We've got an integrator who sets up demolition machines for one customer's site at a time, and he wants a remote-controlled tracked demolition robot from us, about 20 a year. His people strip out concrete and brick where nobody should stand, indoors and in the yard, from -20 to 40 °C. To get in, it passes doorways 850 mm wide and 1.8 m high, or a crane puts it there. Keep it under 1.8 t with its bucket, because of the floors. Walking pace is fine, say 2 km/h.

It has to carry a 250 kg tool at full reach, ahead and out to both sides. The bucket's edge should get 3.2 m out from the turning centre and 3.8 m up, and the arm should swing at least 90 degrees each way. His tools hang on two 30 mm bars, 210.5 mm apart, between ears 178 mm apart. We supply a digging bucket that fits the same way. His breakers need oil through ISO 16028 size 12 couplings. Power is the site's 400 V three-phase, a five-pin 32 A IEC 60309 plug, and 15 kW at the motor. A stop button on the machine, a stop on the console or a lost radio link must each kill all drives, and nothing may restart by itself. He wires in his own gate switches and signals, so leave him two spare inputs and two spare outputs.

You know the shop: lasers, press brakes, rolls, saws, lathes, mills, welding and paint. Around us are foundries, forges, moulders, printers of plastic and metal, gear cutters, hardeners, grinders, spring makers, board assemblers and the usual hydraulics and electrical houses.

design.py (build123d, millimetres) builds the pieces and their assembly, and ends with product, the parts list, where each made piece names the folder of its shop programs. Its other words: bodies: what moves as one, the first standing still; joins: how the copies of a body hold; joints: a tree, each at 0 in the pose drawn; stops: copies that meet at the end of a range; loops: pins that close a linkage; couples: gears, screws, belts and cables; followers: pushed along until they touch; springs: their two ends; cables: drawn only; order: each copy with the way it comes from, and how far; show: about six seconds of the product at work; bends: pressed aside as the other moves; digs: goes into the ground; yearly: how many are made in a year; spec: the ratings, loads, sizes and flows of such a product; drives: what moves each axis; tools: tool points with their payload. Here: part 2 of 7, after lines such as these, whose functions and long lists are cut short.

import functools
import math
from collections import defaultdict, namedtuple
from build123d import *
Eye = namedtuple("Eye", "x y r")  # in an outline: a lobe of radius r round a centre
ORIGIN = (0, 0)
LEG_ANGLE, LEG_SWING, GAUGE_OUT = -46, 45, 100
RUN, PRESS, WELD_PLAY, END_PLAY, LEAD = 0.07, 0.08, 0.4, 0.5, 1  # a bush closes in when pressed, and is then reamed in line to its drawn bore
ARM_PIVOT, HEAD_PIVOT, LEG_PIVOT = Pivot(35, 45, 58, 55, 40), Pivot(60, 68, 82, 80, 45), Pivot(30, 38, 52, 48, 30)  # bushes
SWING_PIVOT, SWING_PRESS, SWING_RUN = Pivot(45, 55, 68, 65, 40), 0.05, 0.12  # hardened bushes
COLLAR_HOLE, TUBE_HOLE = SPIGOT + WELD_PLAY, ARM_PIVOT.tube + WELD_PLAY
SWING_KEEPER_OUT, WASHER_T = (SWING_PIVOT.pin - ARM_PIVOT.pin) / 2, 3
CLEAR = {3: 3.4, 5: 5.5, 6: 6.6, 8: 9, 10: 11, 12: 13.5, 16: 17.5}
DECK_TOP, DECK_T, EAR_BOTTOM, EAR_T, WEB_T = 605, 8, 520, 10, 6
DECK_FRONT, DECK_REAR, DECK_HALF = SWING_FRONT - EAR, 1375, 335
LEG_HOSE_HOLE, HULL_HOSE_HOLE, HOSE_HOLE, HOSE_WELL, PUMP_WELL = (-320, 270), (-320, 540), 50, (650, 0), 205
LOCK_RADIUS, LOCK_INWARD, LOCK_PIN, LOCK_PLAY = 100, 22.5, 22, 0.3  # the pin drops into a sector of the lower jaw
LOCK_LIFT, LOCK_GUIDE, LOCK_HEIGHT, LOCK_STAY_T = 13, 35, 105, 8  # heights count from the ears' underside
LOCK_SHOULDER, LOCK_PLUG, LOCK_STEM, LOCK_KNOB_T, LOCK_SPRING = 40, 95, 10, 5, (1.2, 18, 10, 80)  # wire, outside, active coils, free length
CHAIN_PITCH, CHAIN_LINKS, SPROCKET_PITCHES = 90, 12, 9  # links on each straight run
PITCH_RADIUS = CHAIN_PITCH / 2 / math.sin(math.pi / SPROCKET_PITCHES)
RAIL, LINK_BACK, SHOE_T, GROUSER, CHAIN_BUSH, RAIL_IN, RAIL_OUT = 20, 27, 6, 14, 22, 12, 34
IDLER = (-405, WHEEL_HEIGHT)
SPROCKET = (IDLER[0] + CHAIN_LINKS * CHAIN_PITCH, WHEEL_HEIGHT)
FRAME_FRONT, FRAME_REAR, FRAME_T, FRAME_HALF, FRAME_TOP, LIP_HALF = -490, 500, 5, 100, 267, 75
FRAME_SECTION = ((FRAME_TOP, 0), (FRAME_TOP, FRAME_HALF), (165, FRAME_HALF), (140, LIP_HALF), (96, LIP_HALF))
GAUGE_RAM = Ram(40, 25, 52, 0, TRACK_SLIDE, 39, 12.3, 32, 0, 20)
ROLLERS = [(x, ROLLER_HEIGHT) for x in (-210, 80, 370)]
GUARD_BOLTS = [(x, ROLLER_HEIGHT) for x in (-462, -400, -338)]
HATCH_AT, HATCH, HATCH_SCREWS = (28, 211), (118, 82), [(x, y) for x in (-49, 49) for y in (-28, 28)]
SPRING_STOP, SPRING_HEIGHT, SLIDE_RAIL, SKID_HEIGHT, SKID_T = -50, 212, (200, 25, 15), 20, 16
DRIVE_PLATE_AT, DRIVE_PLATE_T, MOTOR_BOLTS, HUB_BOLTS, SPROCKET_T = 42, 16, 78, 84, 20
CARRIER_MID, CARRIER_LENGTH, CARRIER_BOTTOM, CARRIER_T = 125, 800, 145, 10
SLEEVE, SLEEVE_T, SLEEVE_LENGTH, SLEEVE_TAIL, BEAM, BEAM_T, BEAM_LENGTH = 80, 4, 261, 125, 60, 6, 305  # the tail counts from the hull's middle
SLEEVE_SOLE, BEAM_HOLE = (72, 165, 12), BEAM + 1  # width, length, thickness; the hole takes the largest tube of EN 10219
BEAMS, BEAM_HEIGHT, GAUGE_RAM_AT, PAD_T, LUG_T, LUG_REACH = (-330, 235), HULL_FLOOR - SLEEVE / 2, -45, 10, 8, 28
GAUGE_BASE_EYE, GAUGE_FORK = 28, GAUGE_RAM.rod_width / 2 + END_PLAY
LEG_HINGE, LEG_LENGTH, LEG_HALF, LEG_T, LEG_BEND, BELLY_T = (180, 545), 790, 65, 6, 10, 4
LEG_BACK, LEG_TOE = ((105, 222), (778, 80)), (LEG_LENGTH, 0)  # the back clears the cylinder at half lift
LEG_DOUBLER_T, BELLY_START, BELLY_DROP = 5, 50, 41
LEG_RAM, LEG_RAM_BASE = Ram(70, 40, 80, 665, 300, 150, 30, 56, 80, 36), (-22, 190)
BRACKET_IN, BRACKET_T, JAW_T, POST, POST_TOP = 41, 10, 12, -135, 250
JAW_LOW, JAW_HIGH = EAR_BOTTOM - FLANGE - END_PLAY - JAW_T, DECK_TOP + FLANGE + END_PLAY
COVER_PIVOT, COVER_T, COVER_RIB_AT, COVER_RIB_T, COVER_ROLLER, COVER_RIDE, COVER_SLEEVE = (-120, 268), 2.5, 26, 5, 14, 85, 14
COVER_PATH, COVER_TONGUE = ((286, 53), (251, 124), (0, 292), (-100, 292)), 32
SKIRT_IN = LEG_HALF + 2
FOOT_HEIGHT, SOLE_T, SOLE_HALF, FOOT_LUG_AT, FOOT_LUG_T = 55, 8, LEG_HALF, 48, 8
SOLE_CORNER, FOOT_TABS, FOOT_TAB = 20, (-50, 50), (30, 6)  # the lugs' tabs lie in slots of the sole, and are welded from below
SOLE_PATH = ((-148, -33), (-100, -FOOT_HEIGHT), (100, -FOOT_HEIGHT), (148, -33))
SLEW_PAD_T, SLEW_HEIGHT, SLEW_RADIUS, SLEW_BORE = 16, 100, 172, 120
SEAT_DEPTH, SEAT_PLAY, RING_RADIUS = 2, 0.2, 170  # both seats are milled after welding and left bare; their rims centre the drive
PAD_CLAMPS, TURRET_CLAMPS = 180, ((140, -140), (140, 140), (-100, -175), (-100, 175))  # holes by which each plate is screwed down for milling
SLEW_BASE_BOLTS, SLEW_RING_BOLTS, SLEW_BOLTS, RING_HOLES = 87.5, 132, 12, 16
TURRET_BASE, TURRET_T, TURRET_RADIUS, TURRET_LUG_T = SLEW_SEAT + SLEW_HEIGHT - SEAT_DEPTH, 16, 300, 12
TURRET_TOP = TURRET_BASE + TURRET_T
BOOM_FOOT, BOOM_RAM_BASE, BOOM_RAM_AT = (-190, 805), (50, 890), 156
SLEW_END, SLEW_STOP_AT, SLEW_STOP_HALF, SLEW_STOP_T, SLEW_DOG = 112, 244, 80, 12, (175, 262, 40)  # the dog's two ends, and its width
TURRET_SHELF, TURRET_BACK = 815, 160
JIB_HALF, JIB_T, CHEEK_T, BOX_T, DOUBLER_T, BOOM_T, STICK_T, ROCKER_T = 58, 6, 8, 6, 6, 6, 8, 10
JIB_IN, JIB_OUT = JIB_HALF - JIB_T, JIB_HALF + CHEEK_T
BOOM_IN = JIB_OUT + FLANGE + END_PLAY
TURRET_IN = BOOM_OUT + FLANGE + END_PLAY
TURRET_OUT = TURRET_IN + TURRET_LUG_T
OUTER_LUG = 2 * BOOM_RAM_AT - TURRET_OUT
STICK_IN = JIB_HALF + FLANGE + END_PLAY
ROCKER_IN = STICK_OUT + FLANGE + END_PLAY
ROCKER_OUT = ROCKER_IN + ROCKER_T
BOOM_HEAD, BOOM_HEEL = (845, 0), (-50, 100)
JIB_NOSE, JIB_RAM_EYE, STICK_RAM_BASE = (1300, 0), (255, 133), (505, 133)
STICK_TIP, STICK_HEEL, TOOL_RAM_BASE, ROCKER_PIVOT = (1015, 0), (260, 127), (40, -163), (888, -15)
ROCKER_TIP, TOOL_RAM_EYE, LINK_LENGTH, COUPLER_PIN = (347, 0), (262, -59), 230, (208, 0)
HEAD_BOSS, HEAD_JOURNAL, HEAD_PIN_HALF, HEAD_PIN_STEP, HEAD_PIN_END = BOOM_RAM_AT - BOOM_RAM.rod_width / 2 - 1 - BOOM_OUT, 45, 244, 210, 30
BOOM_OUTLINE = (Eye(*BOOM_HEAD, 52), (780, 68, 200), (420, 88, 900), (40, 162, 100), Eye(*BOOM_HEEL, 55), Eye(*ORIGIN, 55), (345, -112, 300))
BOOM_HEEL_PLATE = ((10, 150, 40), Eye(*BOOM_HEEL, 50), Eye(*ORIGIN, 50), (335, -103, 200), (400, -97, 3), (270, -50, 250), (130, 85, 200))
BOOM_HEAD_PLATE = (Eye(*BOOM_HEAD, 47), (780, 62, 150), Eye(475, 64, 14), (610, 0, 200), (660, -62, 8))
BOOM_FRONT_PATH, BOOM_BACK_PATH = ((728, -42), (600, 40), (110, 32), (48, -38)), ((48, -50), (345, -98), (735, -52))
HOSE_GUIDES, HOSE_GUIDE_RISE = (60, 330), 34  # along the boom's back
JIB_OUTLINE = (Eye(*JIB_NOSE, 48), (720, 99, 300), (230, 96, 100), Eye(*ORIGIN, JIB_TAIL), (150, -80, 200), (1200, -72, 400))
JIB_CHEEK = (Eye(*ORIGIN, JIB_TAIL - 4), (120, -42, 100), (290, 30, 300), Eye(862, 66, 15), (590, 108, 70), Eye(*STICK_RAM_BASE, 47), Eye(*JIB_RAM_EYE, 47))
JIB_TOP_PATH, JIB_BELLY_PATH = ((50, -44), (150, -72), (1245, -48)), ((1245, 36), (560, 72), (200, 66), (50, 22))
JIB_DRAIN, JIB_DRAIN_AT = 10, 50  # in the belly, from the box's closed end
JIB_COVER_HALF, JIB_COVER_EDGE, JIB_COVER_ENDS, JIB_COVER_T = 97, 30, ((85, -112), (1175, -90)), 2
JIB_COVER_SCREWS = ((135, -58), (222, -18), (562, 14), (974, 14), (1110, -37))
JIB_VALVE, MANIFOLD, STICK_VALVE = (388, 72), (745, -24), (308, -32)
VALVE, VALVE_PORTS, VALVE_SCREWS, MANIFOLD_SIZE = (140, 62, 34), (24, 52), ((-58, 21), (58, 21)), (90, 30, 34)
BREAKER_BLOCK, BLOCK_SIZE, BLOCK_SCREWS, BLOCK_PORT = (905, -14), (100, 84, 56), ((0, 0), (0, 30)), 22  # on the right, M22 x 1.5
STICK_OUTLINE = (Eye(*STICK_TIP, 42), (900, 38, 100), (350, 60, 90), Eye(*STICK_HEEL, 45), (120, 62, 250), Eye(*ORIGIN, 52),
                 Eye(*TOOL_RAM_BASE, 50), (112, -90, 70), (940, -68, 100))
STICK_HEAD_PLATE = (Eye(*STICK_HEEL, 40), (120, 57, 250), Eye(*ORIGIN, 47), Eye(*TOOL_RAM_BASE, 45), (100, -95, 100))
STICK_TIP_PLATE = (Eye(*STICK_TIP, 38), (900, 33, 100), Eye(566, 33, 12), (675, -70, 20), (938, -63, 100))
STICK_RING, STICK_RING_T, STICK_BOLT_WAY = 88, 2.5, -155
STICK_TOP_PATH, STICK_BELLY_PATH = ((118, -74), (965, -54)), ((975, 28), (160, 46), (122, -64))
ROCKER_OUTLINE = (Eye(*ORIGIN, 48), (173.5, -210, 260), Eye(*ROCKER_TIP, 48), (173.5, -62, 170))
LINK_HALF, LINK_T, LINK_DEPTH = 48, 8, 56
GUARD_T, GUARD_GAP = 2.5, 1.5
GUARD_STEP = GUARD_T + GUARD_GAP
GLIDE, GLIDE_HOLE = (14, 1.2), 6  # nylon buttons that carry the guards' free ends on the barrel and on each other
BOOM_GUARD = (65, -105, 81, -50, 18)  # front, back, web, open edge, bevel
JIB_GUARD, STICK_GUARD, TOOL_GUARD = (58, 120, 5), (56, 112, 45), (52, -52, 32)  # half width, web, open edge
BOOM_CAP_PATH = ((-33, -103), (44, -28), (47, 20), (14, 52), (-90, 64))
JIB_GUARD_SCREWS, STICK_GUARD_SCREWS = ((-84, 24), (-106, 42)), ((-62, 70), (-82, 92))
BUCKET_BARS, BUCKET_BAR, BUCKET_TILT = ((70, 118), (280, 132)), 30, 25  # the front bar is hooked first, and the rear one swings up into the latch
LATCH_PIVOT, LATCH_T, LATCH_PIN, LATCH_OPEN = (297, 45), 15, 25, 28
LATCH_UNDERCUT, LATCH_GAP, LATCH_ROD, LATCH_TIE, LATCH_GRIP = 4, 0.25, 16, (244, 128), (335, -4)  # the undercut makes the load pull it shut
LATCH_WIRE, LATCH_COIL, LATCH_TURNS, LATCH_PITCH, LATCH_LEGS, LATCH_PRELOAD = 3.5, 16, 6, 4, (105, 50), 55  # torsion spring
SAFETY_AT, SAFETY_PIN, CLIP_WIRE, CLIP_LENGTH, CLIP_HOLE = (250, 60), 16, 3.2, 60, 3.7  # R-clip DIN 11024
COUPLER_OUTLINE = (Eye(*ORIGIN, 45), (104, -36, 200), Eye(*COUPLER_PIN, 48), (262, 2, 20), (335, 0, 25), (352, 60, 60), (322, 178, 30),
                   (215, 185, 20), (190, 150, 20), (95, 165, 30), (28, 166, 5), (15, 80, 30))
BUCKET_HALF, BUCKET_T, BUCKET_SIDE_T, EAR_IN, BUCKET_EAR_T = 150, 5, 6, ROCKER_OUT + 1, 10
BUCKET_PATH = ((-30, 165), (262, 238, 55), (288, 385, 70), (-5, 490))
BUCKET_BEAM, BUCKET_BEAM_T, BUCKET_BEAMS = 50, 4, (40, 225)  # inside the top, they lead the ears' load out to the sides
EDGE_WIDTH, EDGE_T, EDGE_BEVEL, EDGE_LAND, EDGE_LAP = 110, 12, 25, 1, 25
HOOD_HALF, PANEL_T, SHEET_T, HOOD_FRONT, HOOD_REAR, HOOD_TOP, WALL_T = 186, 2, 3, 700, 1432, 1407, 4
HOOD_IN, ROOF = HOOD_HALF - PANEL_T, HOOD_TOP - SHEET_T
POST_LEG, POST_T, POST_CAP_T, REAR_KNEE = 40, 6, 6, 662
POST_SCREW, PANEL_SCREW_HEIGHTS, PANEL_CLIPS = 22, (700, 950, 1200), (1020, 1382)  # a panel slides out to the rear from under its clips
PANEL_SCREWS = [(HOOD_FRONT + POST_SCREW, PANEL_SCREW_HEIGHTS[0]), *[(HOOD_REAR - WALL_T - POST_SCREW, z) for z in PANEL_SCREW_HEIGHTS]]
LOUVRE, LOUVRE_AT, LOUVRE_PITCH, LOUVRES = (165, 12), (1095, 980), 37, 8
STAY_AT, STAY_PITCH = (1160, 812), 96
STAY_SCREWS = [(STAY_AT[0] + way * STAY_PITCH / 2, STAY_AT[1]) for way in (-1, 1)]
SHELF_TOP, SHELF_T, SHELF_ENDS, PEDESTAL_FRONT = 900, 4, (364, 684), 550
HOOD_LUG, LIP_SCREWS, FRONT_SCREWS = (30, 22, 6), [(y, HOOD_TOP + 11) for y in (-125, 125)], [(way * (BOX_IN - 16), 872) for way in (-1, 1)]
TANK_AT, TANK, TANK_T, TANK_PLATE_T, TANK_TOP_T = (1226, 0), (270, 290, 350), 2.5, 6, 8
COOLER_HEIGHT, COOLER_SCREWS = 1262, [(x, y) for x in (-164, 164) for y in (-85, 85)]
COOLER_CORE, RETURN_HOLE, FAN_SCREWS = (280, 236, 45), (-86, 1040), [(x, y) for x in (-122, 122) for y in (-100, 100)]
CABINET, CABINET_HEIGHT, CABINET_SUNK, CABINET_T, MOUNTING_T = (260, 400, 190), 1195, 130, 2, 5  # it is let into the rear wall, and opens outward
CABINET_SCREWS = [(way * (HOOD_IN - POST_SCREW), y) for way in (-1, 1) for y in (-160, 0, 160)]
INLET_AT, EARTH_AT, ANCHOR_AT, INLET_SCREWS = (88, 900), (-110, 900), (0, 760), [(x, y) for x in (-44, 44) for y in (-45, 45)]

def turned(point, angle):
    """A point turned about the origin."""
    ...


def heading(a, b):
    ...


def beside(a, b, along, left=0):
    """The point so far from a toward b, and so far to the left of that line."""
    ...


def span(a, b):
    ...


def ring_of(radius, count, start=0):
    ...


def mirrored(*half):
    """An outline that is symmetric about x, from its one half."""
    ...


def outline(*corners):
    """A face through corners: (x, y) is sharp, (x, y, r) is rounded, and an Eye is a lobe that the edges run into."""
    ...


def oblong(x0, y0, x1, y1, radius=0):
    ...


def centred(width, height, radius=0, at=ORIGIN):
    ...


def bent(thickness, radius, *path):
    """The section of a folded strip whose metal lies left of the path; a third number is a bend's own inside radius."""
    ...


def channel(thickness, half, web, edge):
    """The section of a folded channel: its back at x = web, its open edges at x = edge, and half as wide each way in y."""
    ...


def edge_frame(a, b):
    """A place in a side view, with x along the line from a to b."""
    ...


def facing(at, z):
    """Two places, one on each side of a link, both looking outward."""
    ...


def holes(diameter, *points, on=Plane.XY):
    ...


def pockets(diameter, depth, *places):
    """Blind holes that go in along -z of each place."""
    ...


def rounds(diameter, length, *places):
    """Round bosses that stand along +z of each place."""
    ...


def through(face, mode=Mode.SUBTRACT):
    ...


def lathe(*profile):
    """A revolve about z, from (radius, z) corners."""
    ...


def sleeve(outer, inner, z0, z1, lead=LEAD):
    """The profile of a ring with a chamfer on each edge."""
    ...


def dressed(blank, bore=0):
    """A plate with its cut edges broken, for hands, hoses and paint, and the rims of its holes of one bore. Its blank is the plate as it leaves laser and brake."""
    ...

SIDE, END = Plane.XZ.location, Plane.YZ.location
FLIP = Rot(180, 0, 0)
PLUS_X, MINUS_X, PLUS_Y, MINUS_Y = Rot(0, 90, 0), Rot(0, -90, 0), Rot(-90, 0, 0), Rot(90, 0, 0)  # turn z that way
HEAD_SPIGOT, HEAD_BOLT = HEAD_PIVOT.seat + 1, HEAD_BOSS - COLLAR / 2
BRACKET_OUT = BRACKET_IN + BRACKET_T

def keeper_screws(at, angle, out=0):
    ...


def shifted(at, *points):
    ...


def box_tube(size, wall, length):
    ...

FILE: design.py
def make_track_side_left():
    with BuildPart() as side:
        extrude(Plane.YZ.offset(FRAME_FRONT) * bent(FRAME_T, 10, *FRAME_SECTION), FRAME_REAR - FRAME_FRONT)
        extrude(Plane.XZ.offset(-FRAME_TOP) * oblong(FRAME_FRONT - 20, -48, IDLER[0] + 110, 48, 10), FRAME_T, mode=Mode.SUBTRACT)  # for the idler
        through(centred(HATCH[0] - 42, HATCH[1] - 20, 10, HATCH_AT))
        holes(5, *shifted(HATCH_AT, *HATCH_SCREWS))
        holes(CLEAR[12], *ROLLERS)
        holes(CLEAR[8], *GUARD_BOLTS)
    return dressed(side.part)


def make_track_side_right():
    with BuildPart() as side:
        add(make_track_side_left().blank)
        mirror(about=Plane.XY, mode=Mode.REPLACE)
    return dressed(side.part)


def make_track_end_plate():
    with BuildPart() as plate:
        extrude(outline(*mirrored((FRAME_TOP, FRAME_HALF, 15), *FRAME_SECTION[2:])), PAD_T)
    return plate.part


def make_spring_stop():
    top, half = FRAME_TOP - FRAME_T, FRAME_HALF - FRAME_T
    with BuildPart() as stop:
        extrude(outline(*mirrored((top, half - 14), (top - 14, half), (172, half))), PAD_T)
        holes(CLEAR[16], (SPRING_HEIGHT, 0))
    return stop.part


def make_idler_rail():
    with BuildPart() as rail:
        extrude(oblong(0, 0, *SLIDE_RAIL[:2]), SLIDE_RAIL[2])
    return rail.part


def make_chain_skid():
    front, rear = IDLER[0] + 160, FRAME_REAR - 30
    with BuildPart() as skid:  # one under each rail of the chain, which runs up on its rounded ends
        extrude(outline((front, 0), (rear, 0), (rear, SKID_HEIGHT, 12), (front, SKID_HEIGHT, 12)), SKID_T)
    return skid.part


def make_drive_plate():
    front = FRAME_REAR + PAD_T - SPROCKET[0]
    with BuildPart() as plate:
        extrude(outline((front, -75), Eye(*ORIGIN, 100), (front, 82)), DRIVE_PLATE_T)
        holes(131, ORIGIN)
        holes(CLEAR[10], *ring_of(MOTOR_BOLTS, 6, 30))
    return plate.part


def make_beam_pad():
    half = CARRIER_LENGTH / 2 - 25
    with BuildPart() as pad:  # its holes set the beams' pitch; they are tacked in while they stand shimmed in their own sleeves, and then welded
        extrude(oblong(-half, BEAM_HEIGHT - 42, half, BEAM_HEIGHT + 41, 10), PAD_T)
        for x in BEAMS:
            through(centred(BEAM_HOLE, BEAM_HOLE, 1.5 * BEAM_T, (x, BEAM_HEIGHT - (BEAM_HOLE - BEAM) / 2)))
        for x0, x1 in ((BEAMS[0] + 60, GAUGE_RAM_AT - 55), (GAUGE_RAM_AT + 55, BEAMS[1] - 60)):
            through(oblong(x0, BEAM_HEIGHT - 22, x1, BEAM_HEIGHT + 20, 20))
    return dressed(pad.part)


def make_gauge_lug():
    with BuildPart() as lug:
        extrude(outline((-28, 0), (28, 0), Eye(0, LUG_REACH, 18)), LUG_T)
        holes(12.3, (0, LUG_REACH))
    return lug.part


def make_gauge_base_lug():
    reach = GAUGE_BASE_EYE / 2
    with BuildPart() as lug:
        extrude(outline((-30, 0), (30, 0), Eye(0, reach, reach)), LUG_T)
        holes(GAUGE_RAM.pin, (0, reach))
    return lug.part


def make_idler_guard():
    with BuildPart() as guard:
        extrude(oblong(FRAME_FRONT, 68, GUARD_BOLTS[-1][0] + 28, 132, 10), WEB_T)
        holes(CLEAR[8], *GUARD_BOLTS)
    return guard.part


def make_track_hatch():
    with BuildPart() as hatch:
        extrude(centred(*HATCH, 10), WALL_T)
        holes(CLEAR[5], *HATCH_SCREWS)
    return hatch.part


def make_sprocket():
    teeth, seat = 2 * SPROCKET_PITCHES, CHAIN_BUSH / 2 + 0.1  # the bushes lie in every second gap
    with BuildPart() as sprocket:
        extrude(Face(Wire.make_circle(PITCH_RADIUS + 9)), SPROCKET_T)
        gap = outline(*mirrored((PITCH_RADIUS + 16, seat + 9), Eye(PITCH_RADIUS, END_PLAY, seat)))
        extrude([Rot(0, 0, 90 + 360 * k / teeth) * gap for k in range(teeth)], SPROCKET_T, mode=Mode.SUBTRACT)
        holes(141, ORIGIN)
        holes(CLEAR[10], *ring_of(HUB_BOLTS, 8))
    return sprocket.part


# ================================================================ Legs
LEG_HOSE_AT, LEG_HOSE_EYE = 145, 60  # the hole for the hoses in the bracket's back: its height and size
LOCK_SCREW = Pos(LOCK_GUIDE / 2, 0, (LOCK_PLUG + LOCK_HEIGHT) / 2) * PLUS_X


def make_bracket_side():
    back, low = POST + BRACKET_T, JAW_LOW + JAW_T - LEG_HINGE[1]
    with BuildPart() as side:
        extrude(outline((back, low), (-70, low), Eye(*ORIGIN, 42), (-12, 100, 60), Eye(*LEG_RAM_BASE, 34), (back, 182)), BRACKET_T)
        holes(LEG_PIVOT.tube + WELD_PLAY, ORIGIN)
        holes(LEG_PIVOT.pin, LEG_RAM_BASE)
        holes(6, *keeper_screws(LEG_RAM_BASE, 215))
    return side.part


def make_bracket_back():
    with BuildPart() as back:
        extrude(oblong(JAW_LOW + JAW_T - LEG_HINGE[1], -BRACKET_OUT - 6, POST_TOP, BRACKET_OUT + 6), BRACKET_T)
        holes(LEG_HOSE_EYE, (LEG_HOSE_AT, 0))
    return back.part


def make_upper_jaw():
    with BuildPart() as jaw:
        extrude(outline(*mirrored((LEG_HINGE[0] + POST, BRACKET_OUT + 6), (0, BRACKET_OUT + 6, 30), (-48, 30, 15))), JAW_T)
        holes(SWING_PIVOT.pin, ORIGIN)
        holes(6, *keeper_screws(ORIGIN, 180, SWING_KEEPER_OUT))
    return jaw.part


def make_lower_jaw():
    front, half = LEG_HINGE[0] - 72, BRACKET_OUT + 6
    settings = [turned((-LOCK_RADIUS, 0), k * LEG_SWING - LOCK_INWARD) for k in (-1, 0, 1)]
    with BuildPart() as jaw:  # it is turned over for the other hand
        extrude(outline((front, -half, 5), (front, half, 5), (25, half, 30), *[Eye(*hole, 22) for hole in settings], (0, -half, 30)), JAW_T)
        holes(SWING_PIVOT.pin, ORIGIN)
        holes(LOCK_PIN + LOCK_PLAY, *settings)
    return jaw.part


COVER_LUG_AT = COVER_RIB_AT + COVER_RIB_T + 1


def make_cover_lug():
    with BuildPart() as lug:  # the two are welded on with the cover's sleeve bolted between them
        extrude(outline((POST, POST_TOP), (POST + BRACKET_T, POST_TOP), (POST + BRACKET_T, POST_TOP - 12), (POST + 18, POST_TOP - 12), Eye(*COVER_PIVOT, 15)), WEB_T)
        holes(10.3, COVER_PIVOT)
    return lug.part


def make_lock_pin():
    radius, stem, tip, stop, top = (LOCK_PIN - RUN) / 2, LOCK_STEM / 2, JAW_LOW + END_PLAY - EAR_BOTTOM, LOCK_PLUG - LOCK_LIFT, LOCK_HEIGHT
    with BuildPart() as pin:  # a spring holds it down in the jaw; the step on its stem ends its lift
        lathe((0, tip), (radius - LEAD, tip), (radius, tip + LEAD), (radius, LOCK_SHOULDER - 0.5), (radius - 0.5, LOCK_SHOULDER), (7, LOCK_SHOULDER), (7, stop), (stem, stop),
              (stem, top - 0.4), (stem - 0.4, top), (3, top), (3, top - 10), (2.5, top - 10), (2.5, top - 14), (0, top - 15.5))
    return pin.part


def make_lock_guide():
    with BuildPart() as guide:  # bored after welding, in one setting with the swing tube
        lathe(*sleeve(LOCK_GUIDE, LOCK_PIN, 0, LOCK_HEIGHT))
        pockets(6, LOCK_GUIDE / 2, LOCK_SCREW)
    return guide.part


def make_lock_plug():
    with BuildPart() as plug:
        lathe(*sleeve(LOCK_PIN - RUN, LOCK_STEM + 0.2, 0, LOCK_HEIGHT - LOCK_PLUG, 0.4))
    return plug.part


def make_lock_spring():
    wire, outer, _, _ = LOCK_SPRING
    with BuildPart() as spring:
        rounds(outer, LOCK_PLUG - LOCK_SHOULDER, Location())
        holes(outer - 2 * wire, ORIGIN)
    return spring.part


def make_lock_knob():
    with BuildPart() as knob:
        extrude(Face(Wire.make_circle(LOCK_GUIDE / 2)), LOCK_KNOB_T)
        holes(CLEAR[6], ORIGIN)
    return knob.part


BAIL = (28, 28, 7.5, 5)  # width, height, bend radius, wire


def make_lock_bail():
    width, height, radius, wire = BAIL
    with BuildPart() as bail:
        with BuildLine(Plane.YZ):
            FilletPolyline((-width / 2, 0), (-width / 2, height), (width / 2, height), (width / 2, 0), radius=radius)
        with BuildSketch(Plane((0, -width / 2, 0))):
            Circle(wire / 2)
        sweep()
    return bail.part


def make_leg_half_left():
    start, end = LEG_BACK
    length, lip = span(start, end), LEG_BEND + LEG_T + 2
    with BuildPart() as half:
        extrude(Pos(0, 0, LEG_HALF - LEG_T) * outline(Eye(*ORIGIN, 45), Eye(*LEG_TOE, 42), beside(start, end, length, -lip), beside(start, end, 0, -lip),
                                                      (62, 92, 150)), LEG_T)
        extrude(edge_frame(start, end) * END * bent(LEG_T, LEG_BEND, (0, 0), (0, LEG_HALF), (-lip, LEG_HALF)), length)
        holes(LEG_PIVOT.pin, ORIGIN, LEG_TOE)
        holes(6, *keeper_screws(ORIGIN, 0), *keeper_screws(LEG_TOE, 150))
    return dressed(half.part, LEG_PIVOT.pin)


def make_leg_half_right():
    with BuildPart() as half:
        add(make_leg_half_left().blank)
        mirror(about=Plane.XY, mode=Mode.REPLACE)
    return dressed(half.part, LEG_PIVOT.pin)


def make_leg_belly():
    with BuildPart() as belly:
        extrude(oblong(BELLY_START, LEG_T - LEG_HALF, LEG_LENGTH - 120, LEG_HALF - LEG_T), BELLY_T)
    return belly.part


def make_leg_doubler():
    low = BELLY_DROP - BELLY_T
    with BuildPart() as doubler:  # welded all round; it leads a side load on the foot from the hinge into the box
        extrude(outline(Eye(*ORIGIN, low), (215, -low), (215, 15, 30), (105, 100, 30)), LEG_DOUBLER_T)
        holes(LEG_PIVOT.pin, ORIGIN)
        holes(CLEAR[6], *keeper_screws(ORIGIN, 0))
    return doubler.part


def make_foot_sole():
    with BuildPart() as sole:
        extrude(bent(SOLE_T, 12, *SOLE_PATH), SOLE_HALF, both=True)
        fillet(sole.edges().filter_by(lambda edge: abs(edge.center().X) > SOLE_PATH[-1][0] - SOLE_T and edge.length < 2 * SOLE_T), SOLE_CORNER)
        for slot in [(x, way * (FOOT_LUG_AT + FOOT_LUG_T / 2)) for x in FOOT_TABS for way in (1, -1)]:
            through(Plane.XZ * centred(FOOT_TAB[0] + 2 * WELD_PLAY, FOOT_LUG_T + WELD_PLAY, 0, slot))
    return sole.part


SOLE_TOP = SOLE_T - FOOT_HEIGHT


def make_foot_lug():
    with BuildPart() as lug:
        extrude(outline((-92, SOLE_TOP), (92, SOLE_TOP), (92, SOLE_TOP + 8), Eye(*ORIGIN, 32), (-92, SOLE_TOP + 8)), FOOT_LUG_T)
        extrude([centred(*FOOT_TAB, 0, (x, SOLE_TOP - FOOT_TAB[1] / 2)) for x in FOOT_TABS], FOOT_LUG_T)
        holes(LEG_PIVOT.pin + 0.3, ORIGIN)
    return lug.part


def make_foot_web():
    with BuildPart() as web:
        extrude(oblong(SOLE_TOP, -FOOT_LUG_AT, SOLE_TOP + 16, FOOT_LUG_AT), WEB_T)
    return web.part


COVER_AXLE = turned(beside(*LEG_BACK, COVER_RIDE, COVER_ROLLER), LEG_ANGLE)


def make_leg_cover():
    with BuildPart() as cover:
        extrude(bent(COVER_T, COVER_T, *COVER_PATH), SKIRT_IN, both=True)
        extrude(edge_frame(*COVER_PATH[:2]) * oblong(-COVER_TONGUE, 0, 0, COVER_T), COVER_RIB_AT - WELD_PLAY / 2, both=True)  # between the ribs, down to the rollers
    return dressed(cover.part)


def make_cover_rib():
    toe, knee, crown, tail = COVER_PATH
    with BuildPart() as rib:  # its tail slopes down to the hinge, to pass the hood when the leg is raised
        extrude(outline(toe, (*knee, 2 * COVER_T), (*crown, 2 * COVER_T), tail, (tail[0], tail[1] - 2 * COVER_T), (tail[0] + 4, tail[1] - 24), Eye(*COVER_PIVOT, 12),
                        (tail[0] - 3, tail[1] + 3), (tail[0] + 36, tail[1] + 14, 60), (crown[0] + 4, crown[1] + 14, 20), (knee[0] + 11, knee[1] + 9, 20),
                        (toe[0] + 20, toe[1] - 10, 20), Eye(*COVER_AXLE, 11), (toe[0] - 4, toe[1] - 8)), COVER_RIB_T)
        holes(COVER_SLEEVE + WELD_PLAY, COVER_PIVOT)
        holes(10.3, COVER_AXLE)
    return dressed(rib.part)

def make_cover_skirt():
    toe, knee, crown, tail = COVER_PATH
    with BuildPart() as skirt:
        extrude(outline(toe, (*knee, 2 * COVER_T), (*crown, 2 * COVER_T), tail, (tail[0], 108, 8), (-15, 44, 8)), COVER_T)
    return dressed(skirt.part)


def make_cover_roller():
    with BuildPart() as roller:
        lathe(*sleeve(2 * COVER_ROLLER, 10.2, 0, 14))
    return roller.part


def make_cover_spacer():
    with BuildPart() as spacer:
        lathe(*sleeve(18, 10.5, -COVER_RIB_AT, COVER_RIB_AT, 0.5))
    return spacer.part


def make_cover_sleeve():
    with BuildPart() as bush:  # the hinge bolt is tightened on it
        lathe(*sleeve(COVER_SLEEVE, 10.2, 0.05 - COVER_LUG_AT, COVER_LUG_AT - 0.05, 0.4))
    return bush.part


# ================================================================ Turret
BRACE_AT, BRACE_ARCH, SHELF_NOTCH = -30, (65, 55), (42, 47)  # the arch keeps its seams off the washers, and a socket passes the notch
RING_BOLTS = ring_of(SLEW_RING_BOLTS, RING_HOLES)
TURRET_BOLTS = [bolt for k, bolt in enumerate(RING_BOLTS) if k % 4 != 2]  # the inner lugs and their seams lie over the ring's other four holes


def turret_plate_blank():
    with BuildPart() as blank:
        extrude(Face(Wire.make_circle(TURRET_RADIUS)), TURRET_T)
        through(outline(*mirrored((-156, 112, 10), (-205, 125, 20), (-110, 246, 120), (TURRET_RADIUS + 10, 246))), Mode.INTERSECT)
        holes(SLEW_BORE + 20, ORIGIN)
        holes(CLEAR[16], *TURRET_BOLTS)
        holes(CLEAR[5], *TURRET_CLAMPS)
    return dressed(blank.part)


def make_turret_plate():
    with BuildPart() as plate:
        add(turret_plate_blank())
        pockets(2 * RING_RADIUS + SEAT_PLAY, SEAT_DEPTH, FLIP)
    return plate.part


def make_slew_dog():
    near, far, width = SLEW_DOG
    with BuildPart() as dog:  # drawn where it stands at the end of the slew
        extrude(oblong(near, SLEW_STOP_HALF, far, SLEW_STOP_HALF + width, 4), TURRET_T)
    return dog.part


def make_turret_inner_lug():
    with BuildPart() as lug:
        extrude(outline((-150, TURRET_TOP), (205, TURRET_TOP), (205, 850, 60), (150, 950, 40), (40, 950, 80), Eye(*BOOM_FOOT, 58), (-150, TURRET_TOP + 10)), TURRET_LUG_T)
        through(oblong(-8, TURRET_TOP + 22, 120, TURRET_SHELF - 8, 15))
        holes(COLLAR_HOLE, BOOM_FOOT, BOOM_RAM_BASE)
    return dressed(lug.part)


def make_turret_outer_lug():
    with BuildPart() as lug:
        extrude(outline((-45, TURRET_TOP), (190, TURRET_TOP), (190, 835, 25), (135, 872, 40), Eye(*BOOM_RAM_BASE, 42), (-45, 822, 20)), TURRET_LUG_T)
        through(oblong(-5, TURRET_TOP + 14, 158, TURRET_SHELF + 2, 14))
        holes(ARM_PIVOT.pin, BOOM_RAM_BASE)
    return lug.part


def make_turret_shelf():
    with BuildPart() as shelf:
        extrude(outline((-135, 0), (BRACE_AT, 0), (BRACE_AT, OUTER_LUG - TURRET_OUT), (-45, OUTER_LUG - TURRET_OUT), (-135, 15)), BOX_T)
        through(centred(2 * SHELF_NOTCH[0], 2 * SHELF_NOTCH[1], 15, (BRACE_AT, 0)))
    return shelf.part


def make_turret_brace():
    with BuildPart() as brace:
        extrude(oblong(0, TURRET_TOP, OUTER_LUG - TURRET_OUT, 835), ROCKER_T)
        through(centred(2 * BRACE_ARCH[0], 2 * BRACE_ARCH[1], 20, (0, TURRET_TOP)))
    return brace.part


def make_turret_back():
    with BuildPart() as back:
        extrude(oblong(-TURRET_IN, TURRET_TOP, TURRET_IN, 900), ROCKER_T)
        through(oblong(-50, TURRET_TOP + 35, 50, 860, 20))
    return back.part


# ================================================================ Boom
def make_boom_side():
    with BuildPart() as side:
        extrude(outline(*BOOM_OUTLINE), BOOM_T)
        holes(TUBE_HOLE, ORIGIN)
        holes(COLLAR_HOLE, BOOM_HEEL)
        holes(HEAD_SPIGOT + WELD_PLAY, BOOM_HEAD)
    return dressed(side.part)


def make_boom_heel_plate():
    with BuildPart() as plate:
        extrude(outline(*BOOM_HEEL_PLATE), DOUBLER_T)
        holes(TUBE_HOLE, ORIGIN)
        holes(COLLAR_HOLE, BOOM_HEEL)
    return dressed(plate.part)


def make_boom_head_plate():
    with BuildPart() as plate:
        extrude(outline(*BOOM_HEAD_PLATE), DOUBLER_T)
        holes(HEAD_SPIGOT + WELD_PLAY, BOOM_HEAD)
    return dressed(plate.part)


def box_strip(path, half):
    """The top or belly of a box link, between its side plates."""
    with BuildPart() as strip:
        extrude(bent(BOX_T, 14, *path), half, both=True)
    return strip.part


def make_boom_front():
    return box_strip(BOOM_FRONT_PATH, BOOM_IN)


def make_boom_back():
    return dressed(box_strip(BOOM_BACK_PATH, BOOM_IN))


def make_hose_guide():
    with BuildPart() as guide:  # the arm's hoses slide in it
        extrude(channel(WALL_T, BOOM_IN, -HOSE_GUIDE_RISE, 0), 15, both=True)
    return guide.part


# ================================================================ Jib
JIB_VALVE_SCREWS, MANIFOLD_SCREWS = shifted(JIB_VALVE, *VALVE_SCREWS), shifted(MANIFOLD, (-38, 0), (38, 0))


def make_jib_side():
    with BuildPart() as side:
        extrude(outline(*JIB_OUTLINE), JIB_T)
        holes(HEAD_PIVOT.tube + WELD_PLAY, ORIGIN)
        holes(TUBE_HOLE, JIB_NOSE)
        holes(6, *MANIFOLD_SCREWS, *shifted(BREAKER_BLOCK, *BLOCK_SCREWS))
    return dressed(side.part)


def make_jib_cheek():
    with BuildPart() as cheek:
        extrude(outline(*JIB_CHEEK), CHEEK_T)
        holes(HEAD_PIVOT.tube + WELD_PLAY, ORIGIN)
        holes(COLLAR_HOLE, JIB_RAM_EYE, STICK_RAM_BASE)
        holes(6, *JIB_VALVE_SCREWS)
    return dressed(cheek.part)


def make_jib_top():
    return dressed(box_strip(JIB_TOP_PATH, JIB_IN))


def make_jib_belly():
    end, top = JIB_TOP_PATH[-1]
    with BuildPart() as belly:  # folded up to the top behind the nose tube, it closes the box against the slew's twist
        add(box_strip(((end, top + BOX_T), *JIB_BELLY_PATH), JIB_IN))
        pockets(JIB_DRAIN, BOX_T, edge_frame(*JIB_BELLY_PATH[:2]) * Pos(JIB_DRAIN_AT, 0) * MINUS_Y)
    return belly.part


STANDOFF = JIB_COVER_HALF - JIB_COVER_T - JIB_HALF


def make_cover_standoff():
    with BuildPart() as standoff:
        lathe((0, 0), (7.5, 0), (8, 0.5), (8, STANDOFF - 0.5), (7.5, STANDOFF), (3, STANDOFF), (3, STANDOFF - 12), (2.5, STANDOFF - 12), (2.5, STANDOFF - 16), (0, STANDOFF - 17.5))
    return standoff.part


def make_jib_cover():
    (rear, _), (front, _), edge, half, bevel = *JIB_COVER_ENDS, JIB_COVER_EDGE, JIB_COVER_HALF, 24
    section = bent(JIB_COVER_T, JIB_COVER_T, *mirrored((150, half), (bevel, half), (0, half - bevel)))
    with BuildPart() as cover:
        extrude(edge_frame(*JIB_COVER_ENDS) * END * section, span(*JIB_COVER_ENDS))
        through(outline((rear - 5, -68), (rear + 75, -40, 150), (rear + 125, edge), (front - 150, edge), (front - 75, -5, 200), (front + 5, -58), (front + 5, 99), (rear - 5, 99)))
        extrude(centred(BLOCK_SIZE[0] + 6, BLOCK_SIZE[1] + 60, 3, (BREAKER_BLOCK[0], BREAKER_BLOCK[1] + 27)), -half, mode=Mode.SUBTRACT)  # for the breaker's block
        holes(CLEAR[6], *JIB_COVER_SCREWS)
    return dressed(cover.part)


# ================================================================ Stick and tool linkage
STICK_VALVE_SCREWS = shifted(STICK_VALVE, *[turned(screw, 180) for screw in VALVE_SCREWS])


def make_stick_side():
    with BuildPart() as side:
        extrude(outline(*STICK_OUTLINE), STICK_T)
        holes(COLLAR_HOLE, ORIGIN, STICK_HEEL, TOOL_RAM_BASE)
        holes(TUBE_HOLE, STICK_TIP, ROCKER_PIVOT)
        holes(6, *STICK_VALVE_SCREWS)
    return dressed(side.part)


def make_stick_head_plate():
    with BuildPart() as plate:
        extrude(outline(*STICK_HEAD_PLATE), DOUBLER_T)
        holes(COLLAR_HOLE, ORIGIN, STICK_HEEL, TOOL_RAM_BASE)
    return dressed(plate.part)


def make_stick_ring():
    with BuildPart() as ring:  # round the collar of the stick's pivot
        extrude(Face(Wire.make_circle(STICK_RING / 2)), STICK_RING_T)
        holes(TUBE_HOLE, ORIGIN)
    return ring.part


def make_stick_tip_plate():
    with BuildPart() as plate:
        extrude(outline(*STICK_TIP_PLATE), DOUBLER_T)
        holes(TUBE_HOLE, STICK_TIP, ROCKER_PIVOT)
    return dressed(plate.part)


def make_stick_top():
    return box_strip(STICK_TOP_PATH, STICK_IN)


def make_stick_belly():
    with BuildPart() as belly:
        add(box_strip(STICK_BELLY_PATH, STICK_IN))
        pockets(26, 10, edge_frame(*STICK_BELLY_PATH[:2]) * Pos(STICK_BELLY_PATH[0][0] - ROCKER_PIVOT[0], -1) * MINUS_Y)  # for the grease gun
    return belly.part


def make_rocker():
    with BuildPart() as rocker:
        extrude(outline(*ROCKER_OUTLINE), ROCKER_T)
        holes(COLLAR_HOLE, ORIGIN, TOOL_RAM_EYE, ROCKER_TIP)
    return dressed(rocker.part)


def make_link_side():
    with BuildPart() as side:
        extrude(oblong(18, -LINK_DEPTH / 2, LINK_LENGTH - 18, LINK_DEPTH / 2), LINK_T)
        holes(ARM_PIVOT.tube, ORIGIN, (LINK_LENGTH, 0))
    return side.part


def make_link_web():
    with BuildPart() as web:
        extrude(oblong(22, LINK_T - LINK_HALF, LINK_LENGTH - 22, LINK_HALF - LINK_T), LINK_T)
    return web.part


# ================================================================ Quick coupler and bucket
BAR_LINE, BAR_SPAN = edge_frame(*BUCKET_BARS), span(*BUCKET_BARS)


def make_coupler_side():
    width = BUCKET_BAR + END_PLAY
    with BuildPart() as side:
        with BuildSketch():
            add(outline(*COUPLER_OUTLINE))
            with Locations(BAR_LINE * Pos(-50, 0)):
                SlotCenterToCenter(100, width, mode=Mode.SUBTRACT)
            SlotArc(BAR_LINE * Edge.make_circle(BAR_SPAN, start_angle=0, end_angle=BUCKET_TILT), width, mode=Mode.SUBTRACT)
            add(BAR_LINE * Rot(0, 0, 9) * Pos(BAR_SPAN, 0) * outline((-12, 0), (12, 0), (24, 40), (-36, 40)), mode=Mode.SUBTRACT)  # lead-in
        extrude(amount=ROCKER_T)
        holes(COLLAR_HOLE, ORIGIN, COUPLER_PIN)
        holes(LATCH_PIN, LATCH_PIVOT)
        holes(SAFETY_PIN + WELD_PLAY, SAFETY_AT)
    return dressed(side.part)


def make_coupler_floor():
    with BuildPart() as floor:
        extrude(oblong(30, -ROCKER_IN, 185, ROCKER_IN), ROCKER_T)
    return floor.part


COUPLER_NOSE = ((343, 55), (318, 155))
LATCH_OUT, NOSE_WAY = ROCKER_IN - END_PLAY, heading(*COUPLER_NOSE)
TIE_WAY = heading(LATCH_PIVOT, LATCH_TIE) + math.degrees(math.asin((LATCH_COIL + (LATCH_ROD + LATCH_WIRE) / 2) / span(LATCH_PIVOT, LATCH_TIE)))
LATCH_WRAP = 360 * LATCH_TURNS + TIE_WAY - NOSE_WAY - 90  # degrees of coil
LATCH_COIL_HALF = LATCH_PITCH * LATCH_WRAP / 720
LATCH_SPRING_LEGS = (Rot(0, 0, TIE_WAY) * Pos(0, -LATCH_COIL, -LATCH_COIL_HALF) * PLUS_X, Rot(0, 0, NOSE_WAY - 90) * Pos(0, LATCH_COIL, LATCH_COIL_HALF) * PLUS_X)  # on the tie, in the nose


def make_coupler_nose():
    notch = (edge_frame(*COUPLER_NOSE).inverse() * Pos(*LATCH_PIVOT)).position.X + LATCH_COIL + LATCH_WIRE / 2
    with BuildPart() as nose:  # the shut latch rests against it, and the latch's spring hooks into its notch
        extrude(oblong(0, -ROCKER_IN, span(*COUPLER_NOSE), ROCKER_IN), LINK_T)
        through(centred(2 * notch, LINK_T, 0, (0, -LATCH_COIL_HALF)))
    return nose.part


def make_latch_pin():
    radius, end = (LATCH_PIN - RUN) / 2, -2 * ROCKER_OUT - END_PLAY
    with BuildPart() as pin:
        lathe((0, 3), (15, 3), (16, 2), (16, 0), (radius, 0), (radius, end + LEAD), (radius - LEAD, end), (5, end), (5, end + 21), (4.25, end + 21), (4.25, end + 27), (0, end + 29.5))
    return pin.part


LATCH_FACE = Pos(*BUCKET_BARS[1]) * Rot(0, 0, heading(LATCH_PIVOT, BUCKET_BARS[1]) - LATCH_UNDERCUT) * Pos(BUCKET_BAR / 2 + LATCH_GAP, 0)
LATCH_HEEL = [beside(*COUPLER_NOSE, along, LINK_T) for along in (25, 42)]
HOLD_OPEN_AT = shifted(LATCH_PIVOT, turned((span(LATCH_PIVOT, SAFETY_AT), 0), heading(LATCH_PIVOT, SAFETY_AT) - LATCH_OPEN))[0]


def make_latch():
    with BuildPart() as latch:  # one hook beside each side of the coupler; the rear bar pushes it aside by its ramp
        extrude(outline(Eye(*LATCH_GRIP, 17), (326, 40, 30), *LATCH_HEEL, (289, 152), (268, 180, 40), (236, 200, 5), (218, 130, 30), Eye(*SAFETY_AT, 20), (278, 10, 30)), LATCH_T)
        through(LATCH_FACE * oblong(-42, -80, 0, BUCKET_BAR / 2 + 2, 12))
        holes(LATCH_PIN, LATCH_PIVOT)
        holes(LATCH_ROD + WELD_PLAY, LATCH_TIE, LATCH_GRIP)
        holes(SAFETY_PIN + 1, SAFETY_AT, HOLD_OPEN_AT)  # the safety pin backs it up when shut, and keeps it open while a tool is set down
    return latch.part


def make_latch_rod():
    with BuildPart() as rod:  # two tie the hooks together; the outer one is the grip
        rounds(LATCH_ROD, 2 * (LATCH_OUT - 3), Pos(0, 0, 3 - LATCH_OUT))
    return rod.part


def make_latch_spring():
    half = LATCH_COIL_HALF + LATCH_WIRE / 2
    with BuildPart() as spring:
        lathe(*[(LATCH_COIL + r * LATCH_WIRE / 2, z) for r, z in ((-1.02, -half - 0.02), (1.02, -half - 0.02), (1.02, half + 0.02), (-1.02, half + 0.02))])
        for leg, length in zip(LATCH_SPRING_LEGS, LATCH_LEGS):
            rounds(LATCH_WIRE, length, leg)
    return spring.part


CLIP_AT, CLIP_WAY, CLIP_PULL = 2 * ROCKER_OUT + CLIP_WIRE / 2 + END_PLAY, 110, 36  # from the pin's head; the way that the clip points; until it is off


def make_safety_pin():
    radius, end = SAFETY_PIN / 2, -CLIP_AT - 9
    with BuildPart() as pin:
        lathe((0, 8), (15, 8), (16, 7), (16, 0), (radius, 0), (radius, end + 3), (radius - 2, end), (0, end))
        holes(CLIP_HOLE, (0, -CLIP_AT), on=Plane.YZ)
    return pin.part


def make_bucket_shell():
    with BuildPart() as shell:
        extrude(bent(BUCKET_T, 0, *BUCKET_PATH), BUCKET_HALF - BUCKET_SIDE_T, both=True)
    return dressed(shell.part)


EDGE = edge_frame(*BUCKET_PATH[-2:]) * Pos(span(*BUCKET_PATH[-2:]) - EDGE_LAP, 0)
EDGE_TOP = beside(*BUCKET_PATH[-2:], span(*BUCKET_PATH[-2:]) + 45)


def make_bucket_side():
    lip, shoulder, heel, toe = BUCKET_PATH
    with BuildPart() as side:
        extrude(outline(lip, (*shoulder[:2], shoulder[2] + BUCKET_T), (*heel[:2], heel[2] + BUCKET_T), EDGE_TOP, (-55, 385, 200), (-48, 185, 20)), BUCKET_SIDE_T)
    return dressed(side.part)


def make_side_cutter():
    with BuildPart() as cutter:
        extrude(outline(beside(*BUCKET_PATH[-2:], 150, 5), beside(*BUCKET_PATH[-2:], span(*BUCKET_PATH[-2:]) + 40, 5), (-52, 385, 5)), LINK_T)
    return cutter.part


def edge_blank():
    with BuildPart() as blank:
        extrude(oblong(0, -BUCKET_HALF, EDGE_WIDTH, BUCKET_HALF), EDGE_T)
    return blank.part


def make_cutting_edge():
    run = (EDGE_T - EDGE_LAND) / math.tan(math.radians(EDGE_BEVEL))
    with BuildPart() as edge:
        add(edge_blank())
        through(Plane.XZ * outline((EDGE_WIDTH, EDGE_LAND), (EDGE_WIDTH, EDGE_T), (EDGE_WIDTH - run, EDGE_T)))
    return edge.part


def make_bucket_ear():
    lip, shoulder = BUCKET_PATH[:2]
    with BuildPart() as ear:
        extrude(outline(beside(lip, shoulder, 15), beside(lip, shoulder, 250), (300, 215, 60), Eye(*BUCKET_BARS[1], 50), (175, 122, 110), Eye(*BUCKET_BARS[0], 48)), BUCKET_EAR_T)
        holes(BUCKET_BAR + WELD_PLAY, *BUCKET_BARS)
    return dressed(ear.part, BUCKET_BAR + WELD_PLAY)


def make_bucket_beam():
    return box_tube(BUCKET_BEAM, BUCKET_BEAM_T, 2 * (BUCKET_HALF - BUCKET_SIDE_T))


def make_bucket_bar():
    radius, half = BUCKET_BAR / 2, EAR_IN + BUCKET_EAR_T
    with BuildPart() as bar:
        lathe(*mirrored((0, half), (radius - LEAD, half), (radius, half - LEAD)))
    return bar.part


# ================================================================ Cylinder guards
def boom_guard_section(step):
    front, back, web, edge, bevel = BOOM_GUARD
    front, back, web, bevel = front - step, back + step, web - step, bevel - step / 2
    return bent(GUARD_T, GUARD_T, (front, edge), (front, web - bevel), (front - bevel, web), (back + bevel, web), (back, web - bevel), (back, edge))


def across(x, y):
    """A place that faces away from the cylinder."""
    return Pos(x, y, 0) * (PLUS_Y if y > 0 else MINUS_Y)


def guard_screws(x, y):
    """Two places on a guard's lug."""
    return [across(x + step, y) for step in (-13, 13)]


def channel_glides(guard, x, y):
    """Three places on an inner guard's free end: on its back, and at y on each flange."""
    half, web, _ = guard
    return [across(x, web - math.copysign(GUARD_STEP, web)), *facing((x, y), half - GUARD_STEP)]


def boom_glides(hand, x=536):
    front, back, web, _, _ = BOOM_GUARD
    return [across(x, front - GUARD_STEP), across(x, back + GUARD_STEP), facing((x, (front + back) / 2), web - GUARD_STEP)[hand < 0]]


def rest_at(x, web):
    """The top of the post by a cylinder's gland, on whose glide the inner guard lies."""
    return x, web - math.copysign(2 * GUARD_STEP, web)


BOOM_ROD_LUG, BOOM_BARREL_LUG = (-65, BOOM_GUARD[1] + GUARD_T), (130, BOOM_GUARD[1] + GUARD_STEP + GUARD_T)
JIB_BARREL_LUG, STICK_BARREL_LUG = (85, JIB_GUARD[1] - GUARD_T), (75, STICK_GUARD[1] - GUARD_T)
TOOL_ROD_LUG, TOOL_BARREL_LUG = (-28, TOOL_GUARD[1] + GUARD_T), (62, TOOL_GUARD[1] + GUARD_STEP + GUARD_T)
BOOM_REST, JIB_REST, STICK_REST, TOOL_REST = rest_at(520, BOOM_GUARD[1]), rest_at(511, JIB_GUARD[1]), rest_at(535, STICK_GUARD[1]), rest_at(590, TOOL_GUARD[1])
JIB_GLIDES, STICK_GLIDES, TOOL_GLIDES = channel_glides(JIB_GUARD, -503, 16), channel_glides(STICK_GUARD, -523, 56), channel_glides(TOOL_GUARD, 615, 5)


def make_guard_glide():
    radius, stem = GLIDE[0] / 2, GLIDE_HOLE / 2 + 0.04
    with BuildPart() as glide:  # bought
        lathe((0, -GUARD_T), (stem - 0.4, -GUARD_T), (stem, 0.6 - GUARD_T), (stem, 0), (radius, 0), (radius - 2, GLIDE[1]), (0, GLIDE[1]))
    return glide.part


def guard_holes(lug):
    pockets(CLEAR[8], 2 * GUARD_T, *[place * Pos(0, 0, 1.5 * GUARD_T) for place in guard_screws(*lug)])


BOOM_GUARD_END = BOOM_CAP_PATH[0][0] - 2


def make_boom_rod_guard_left():
    front, back, web, edge, bevel = BOOM_GUARD
    with BuildPart() as guard:
        extrude(Plane.YZ.offset(-475) * boom_guard_section(0), 475 + BOOM_GUARD_END)
        through(oblong(BOOM_CAP_PATH[-1][0], front - bevel - 4, 0, front + 5))
        extrude(Pos(0, 0, web - GUARD_T) * outline((BOOM_GUARD_END, back + bevel + 4), (-13, back + bevel + 4), (*BOOM_CAP_PATH[1], 5), (*BOOM_CAP_PATH[2], 5),
                                                   (15, front - bevel - 4), (BOOM_GUARD_END, front - bevel - 4)), GUARD_T)
        holes(HEAD_PIN_END + 1, ORIGIN)
        guard_holes(BOOM_ROD_LUG)
    return dressed(guard.part)


def make_boom_rod_guard_right():
    with BuildPart() as guard:
        add(make_boom_rod_guard_left().blank)
        mirror(about=Plane.XY, mode=Mode.REPLACE)
    return dressed(guard.part)


def make_boom_guard_cap():
    width, (back, top) = BOOM_GUARD[2] - GUARD_T - BOOM_GUARD[3], BOOM_CAP_PATH[:2]
    with BuildPart() as cap:
        extrude(bent(GUARD_T, GUARD_T, *BOOM_CAP_PATH), width)
        gun = edge_frame(back, top) * Pos(span(back, top) - 18, 0, width / 2) * MINUS_Y  # for the grease gun on either hand
        extrude(gun * centred(20, width + 2 * BOOM_GUARD[3] + 20, 10), -GUARD_T, mode=Mode.SUBTRACT)
    return cap.part


def make_boom_barrel_guard_left():
    front, back, web, edge, bevel = BOOM_GUARD
    with BuildPart() as guard:
        extrude(Plane.YZ.offset(100) * boom_guard_section(GUARD_STEP), 450)
        extrude(Pos(0, 0, web - GUARD_STEP - GUARD_T) * outline((100, back + bevel + 6), (100, front - bevel - 6), Eye(*ORIGIN, 40)), GUARD_T)
        holes(ARM_PIVOT.pin + 1, ORIGIN)
        guard_holes(BOOM_BARREL_LUG)
        pockets(GLIDE_HOLE, GUARD_T, *boom_glides(1))
    return dressed(guard.part)


def make_boom_barrel_guard_right():
    with BuildPart() as guard:
        add(make_boom_barrel_guard_left().blank)
        mirror(about=Plane.XY, mode=Mode.REPLACE)
    return dressed(guard.part)


def guard_channel(guard, step, x0, x1):
    half, web, edge = guard
    extrude(Plane.YZ.offset(x0) * channel(GUARD_T, half - step, web - math.copysign(step, web), edge), x1 - x0)


def make_jib_barrel_guard():
    half, web, edge = JIB_GUARD
    with BuildPart() as guard:
        guard_channel(JIB_GUARD, 0, 58, 530)
        through(outline((58, edge), (112, edge), (58, web - 20)))
        through(outline((530, edge + 4), (456, web - 10), (456, web + 1), (530, web + 1)))
        guard_holes(JIB_BARREL_LUG)
    return dressed(guard.part)


def make_jib_rod_guard():
    half, web, edge = JIB_GUARD
    with BuildPart() as guard:
        guard_channel(JIB_GUARD, GUARD_STEP, -515, -56)
        through(outline((-56, edge + 6), (-145, web - 14), (-145, web), (-56, web)))
        holes(CLEAR[8], *JIB_GUARD_SCREWS)
        pockets(GLIDE_HOLE, GUARD_T, *JIB_GLIDES)
    return dressed(guard.part)


def make_stick_barrel_guard():
    half, web, edge = STICK_GUARD
    with BuildPart() as guard:
        guard_channel(STICK_GUARD, 0, 15, 555)
        through(outline((15, edge + 6), (42, web - 10), (42, web + 1), (15, web + 1)))
        through(oblong(90, 63, 265, 99, 18))  # the wrapped hoses go in here, with room to swing
        guard_holes(STICK_BARREL_LUG)
    return dressed(guard.part)


def make_stick_rod_guard():
    half, web, edge = STICK_GUARD
    with BuildPart() as guard:
        guard_channel(STICK_GUARD, GUARD_STEP, -535, -25)
        through(outline((-25, edge + 6), (-66, web - 12), (-66, web), (-25, web)))
        through(oblong(-560, 67, -385, 95, 14))  # clear of the hoses when the rod is in
        holes(CLEAR[8], *STICK_GUARD_SCREWS)
        pockets(GLIDE_HOLE, GUARD_T, *STICK_GLIDES)
    return dressed(guard.part)


def make_stick_rod_hood():
    half, web, edge = STICK_GUARD
    with BuildPart() as hood:
        guard_channel((half - GUARD_STEP - GUARD_T, -48, web - 8), 0, -500, -48)
        through(outline((-500, -2), (-150, 22, 30), (-98, web), (-500, web)))
        through(outline((-48, 55), (-150, -38), (-150, -50), (-48, -50)))
        holes(CLEAR[8], *STICK_GUARD_SCREWS)
    return dressed(hood.part)


def make_tool_barrel_guard():
    with BuildPart() as guard:
        guard_channel(TOOL_GUARD, GUARD_STEP, 0, 630)
        through(oblong(-10, -38, 42, 50, 6))
        guard_holes(TOOL_BARREL_LUG)
        pockets(GLIDE_HOLE, GUARD_T, *TOOL_GLIDES)
    return dressed(guard.part)


def make_tool_rod_guard():
    with BuildPart() as guard:
        guard_channel(TOOL_GUARD, 0, -595, 0)
        through(oblong(-40, -38, 10, 50, 6))
        guard_holes(TOOL_ROD_LUG)
    return dressed(guard.part)


# ================================================================ Hood
def post(length, screws):
    """An angle with its corner on z, the legs along +x and +y; the panels screw to the first leg."""
    with BuildPart() as angle:
        extrude(outline((0, 0), (POST_LEG, 0), (POST_LEG, POST_T), (POST_T, POST_T), (POST_T, POST_LEG), (0, POST_LEG)), length)
        pockets(6, POST_T, *screws)
    return angle.part


POST_TOP_AT, BETWEEN_LEGS = ROOF - POST_CAP_T, Plane((0, 0, 0), z_dir=(1, -1, 0))
POST_HOLES = [Pos(POST_SCREW, 0, z) * MINUS_Y for z in PANEL_SCREW_HEIGHTS]
COOLER_HOLES = [Pos(0, HOOD_IN - abs(y), COOLER_HEIGHT + z) * MINUS_X for y, z in COOLER_SCREWS[:2]]


def make_front_post_left():
    return post(POST_TOP_AT - DECK_TOP, [Pos(0, 0, -DECK_TOP) * place for place in POST_HOLES[:1] + COOLER_HOLES])


def make_front_post_right():
    with BuildPart() as angle:
        add(make_front_post_left())
        mirror(about=BETWEEN_LEGS, mode=Mode.REPLACE)
    return angle.part


REAR_POST_FOOT = REAR_KNEE + 8


def make_rear_post_right():
    cabinet = [Pos(0, POST_SCREW, CABINET_HEIGHT + z) * MINUS_X for _, z in CABINET_SCREWS[:3]]
    return post(POST_TOP_AT - REAR_POST_FOOT, [Pos(0, 0, -REAR_POST_FOOT) * place for place in POST_HOLES + cabinet])


def make_rear_post_left():
    with BuildPart() as angle:
        add(make_rear_post_right())
        mirror(about=BETWEEN_LEGS, mode=Mode.REPLACE)
    return angle.part


def make_post_cap():
    with BuildPart() as cap:
        extrude(oblong(-22, -26, 22, 26, 3), POST_CAP_T)
        holes(6, ORIGIN)
    return cap.part

CABINET_HOLES = [(y, CABINET_HEIGHT + z) for y, z in CABINET_SCREWS]


def make_rear_wall():
    with BuildPart() as wall:
        extrude(Plane.XZ * bent(WALL_T, WALL_T, (DECK_REAR, DECK_TOP), (HOOD_REAR, REAR_KNEE), (HOOD_REAR, ROOF)), HOOD_IN, both=True)
        face = Plane.YZ.offset(HOOD_REAR)
        through(face * oblong(-CABINET[0] / 2 - 1, CABINET_HEIGHT - CABINET[1] / 2 - 1, CABINET[0] / 2 + 1, HOOD_TOP + 20, 6))
        holes(CLEAR[6], EARTH_AT, *CABINET_HOLES, on=face)
        holes(CLEAR[10], ANCHOR_AT, on=face)
        holes(CLEAR[5], *shifted(INLET_AT, *INLET_SCREWS), on=face)
    return dressed(wall.part)


def make_side_panel():
    with BuildPart() as panel:
        extrude(outline((HOOD_FRONT + 5, DECK_TOP + 1), (DECK_REAR, DECK_TOP + 1), (HOOD_REAR, REAR_KNEE, 5), (HOOD_REAR, ROOF - 1), (HOOD_FRONT + 5, ROOF - 1)), PANEL_T)
        with BuildSketch():
            with Locations(LOUVRE_AT), GridLocations(0, LOUVRE_PITCH, 1, LOUVRES):
                SlotOverall(*LOUVRE)
        extrude(amount=PANEL_T, mode=Mode.SUBTRACT)
        holes(CLEAR[6], *PANEL_SCREWS, *STAY_SCREWS)
    return dressed(panel.part)


def make_panel_clip():
    with BuildPart() as clip:
        extrude(bent(SHEET_T, SHEET_T, (0, -22), ORIGIN, (24, 0)), 14, both=True)
    return clip.part


def make_hood_lug():
    with BuildPart() as lug:  # takes a screw through the cap's lip or the box's front
        extrude(centred(*HOOD_LUG[:2], 2), HOOD_LUG[2])
        holes(6, ORIGIN)
    return lug.part


def make_panel_stay():
    with BuildPart() as stay:  # on the tank; it takes the two screws under the louvres
        extrude(Plane.YZ * bent(SHEET_T, SHEET_T, (16, TANK[1] / 2), (16, HOOD_IN), (-12, HOOD_IN)), STAY_PITCH / 2 + 12, both=True)
        holes(CLEAR[6], (-STAY_PITCH / 2, 0), (STAY_PITCH / 2, 0), on=Plane.XY.offset(HOOD_IN))
    return stay.part


REAR_HOSE_HOLE, ENCODER_HOLE, GROMMET = (135, 650), (115, 715), 30


def make_pedestal():
    with BuildPart() as pedestal:
        extrude(Pos(0, 0, DECK_TOP) * channel(WALL_T, HOOD_IN, PEDESTAL_FRONT, HOOD_FRONT), SHELF_TOP - SHELF_T - DECK_TOP)
        holes(HOSE_HOLE, *[(way * REAR_HOSE_HOLE[0], REAR_HOSE_HOLE[1]) for way in (-1, 1)], on=Plane.YZ.offset(PEDESTAL_FRONT))
        holes(GROMMET, ENCODER_HOLE, on=Plane.YZ.offset(PEDESTAL_FRONT))
    return dressed(pedestal.part)


def make_bulkhead():
    half = HOOD_IN - 2 * POST_T
    with BuildPart() as bulkhead:  # the fan draws fresh air over motor and cabinet, and blows the cooler's warm air out at the front
        extrude(oblong(-half, DECK_TOP, half, COOLER_HEIGHT - COOLER_CORE[1] / 2), PANEL_T)
        through(centred(48, 64, 20, RETURN_HOLE))
    return dressed(bulkhead.part)
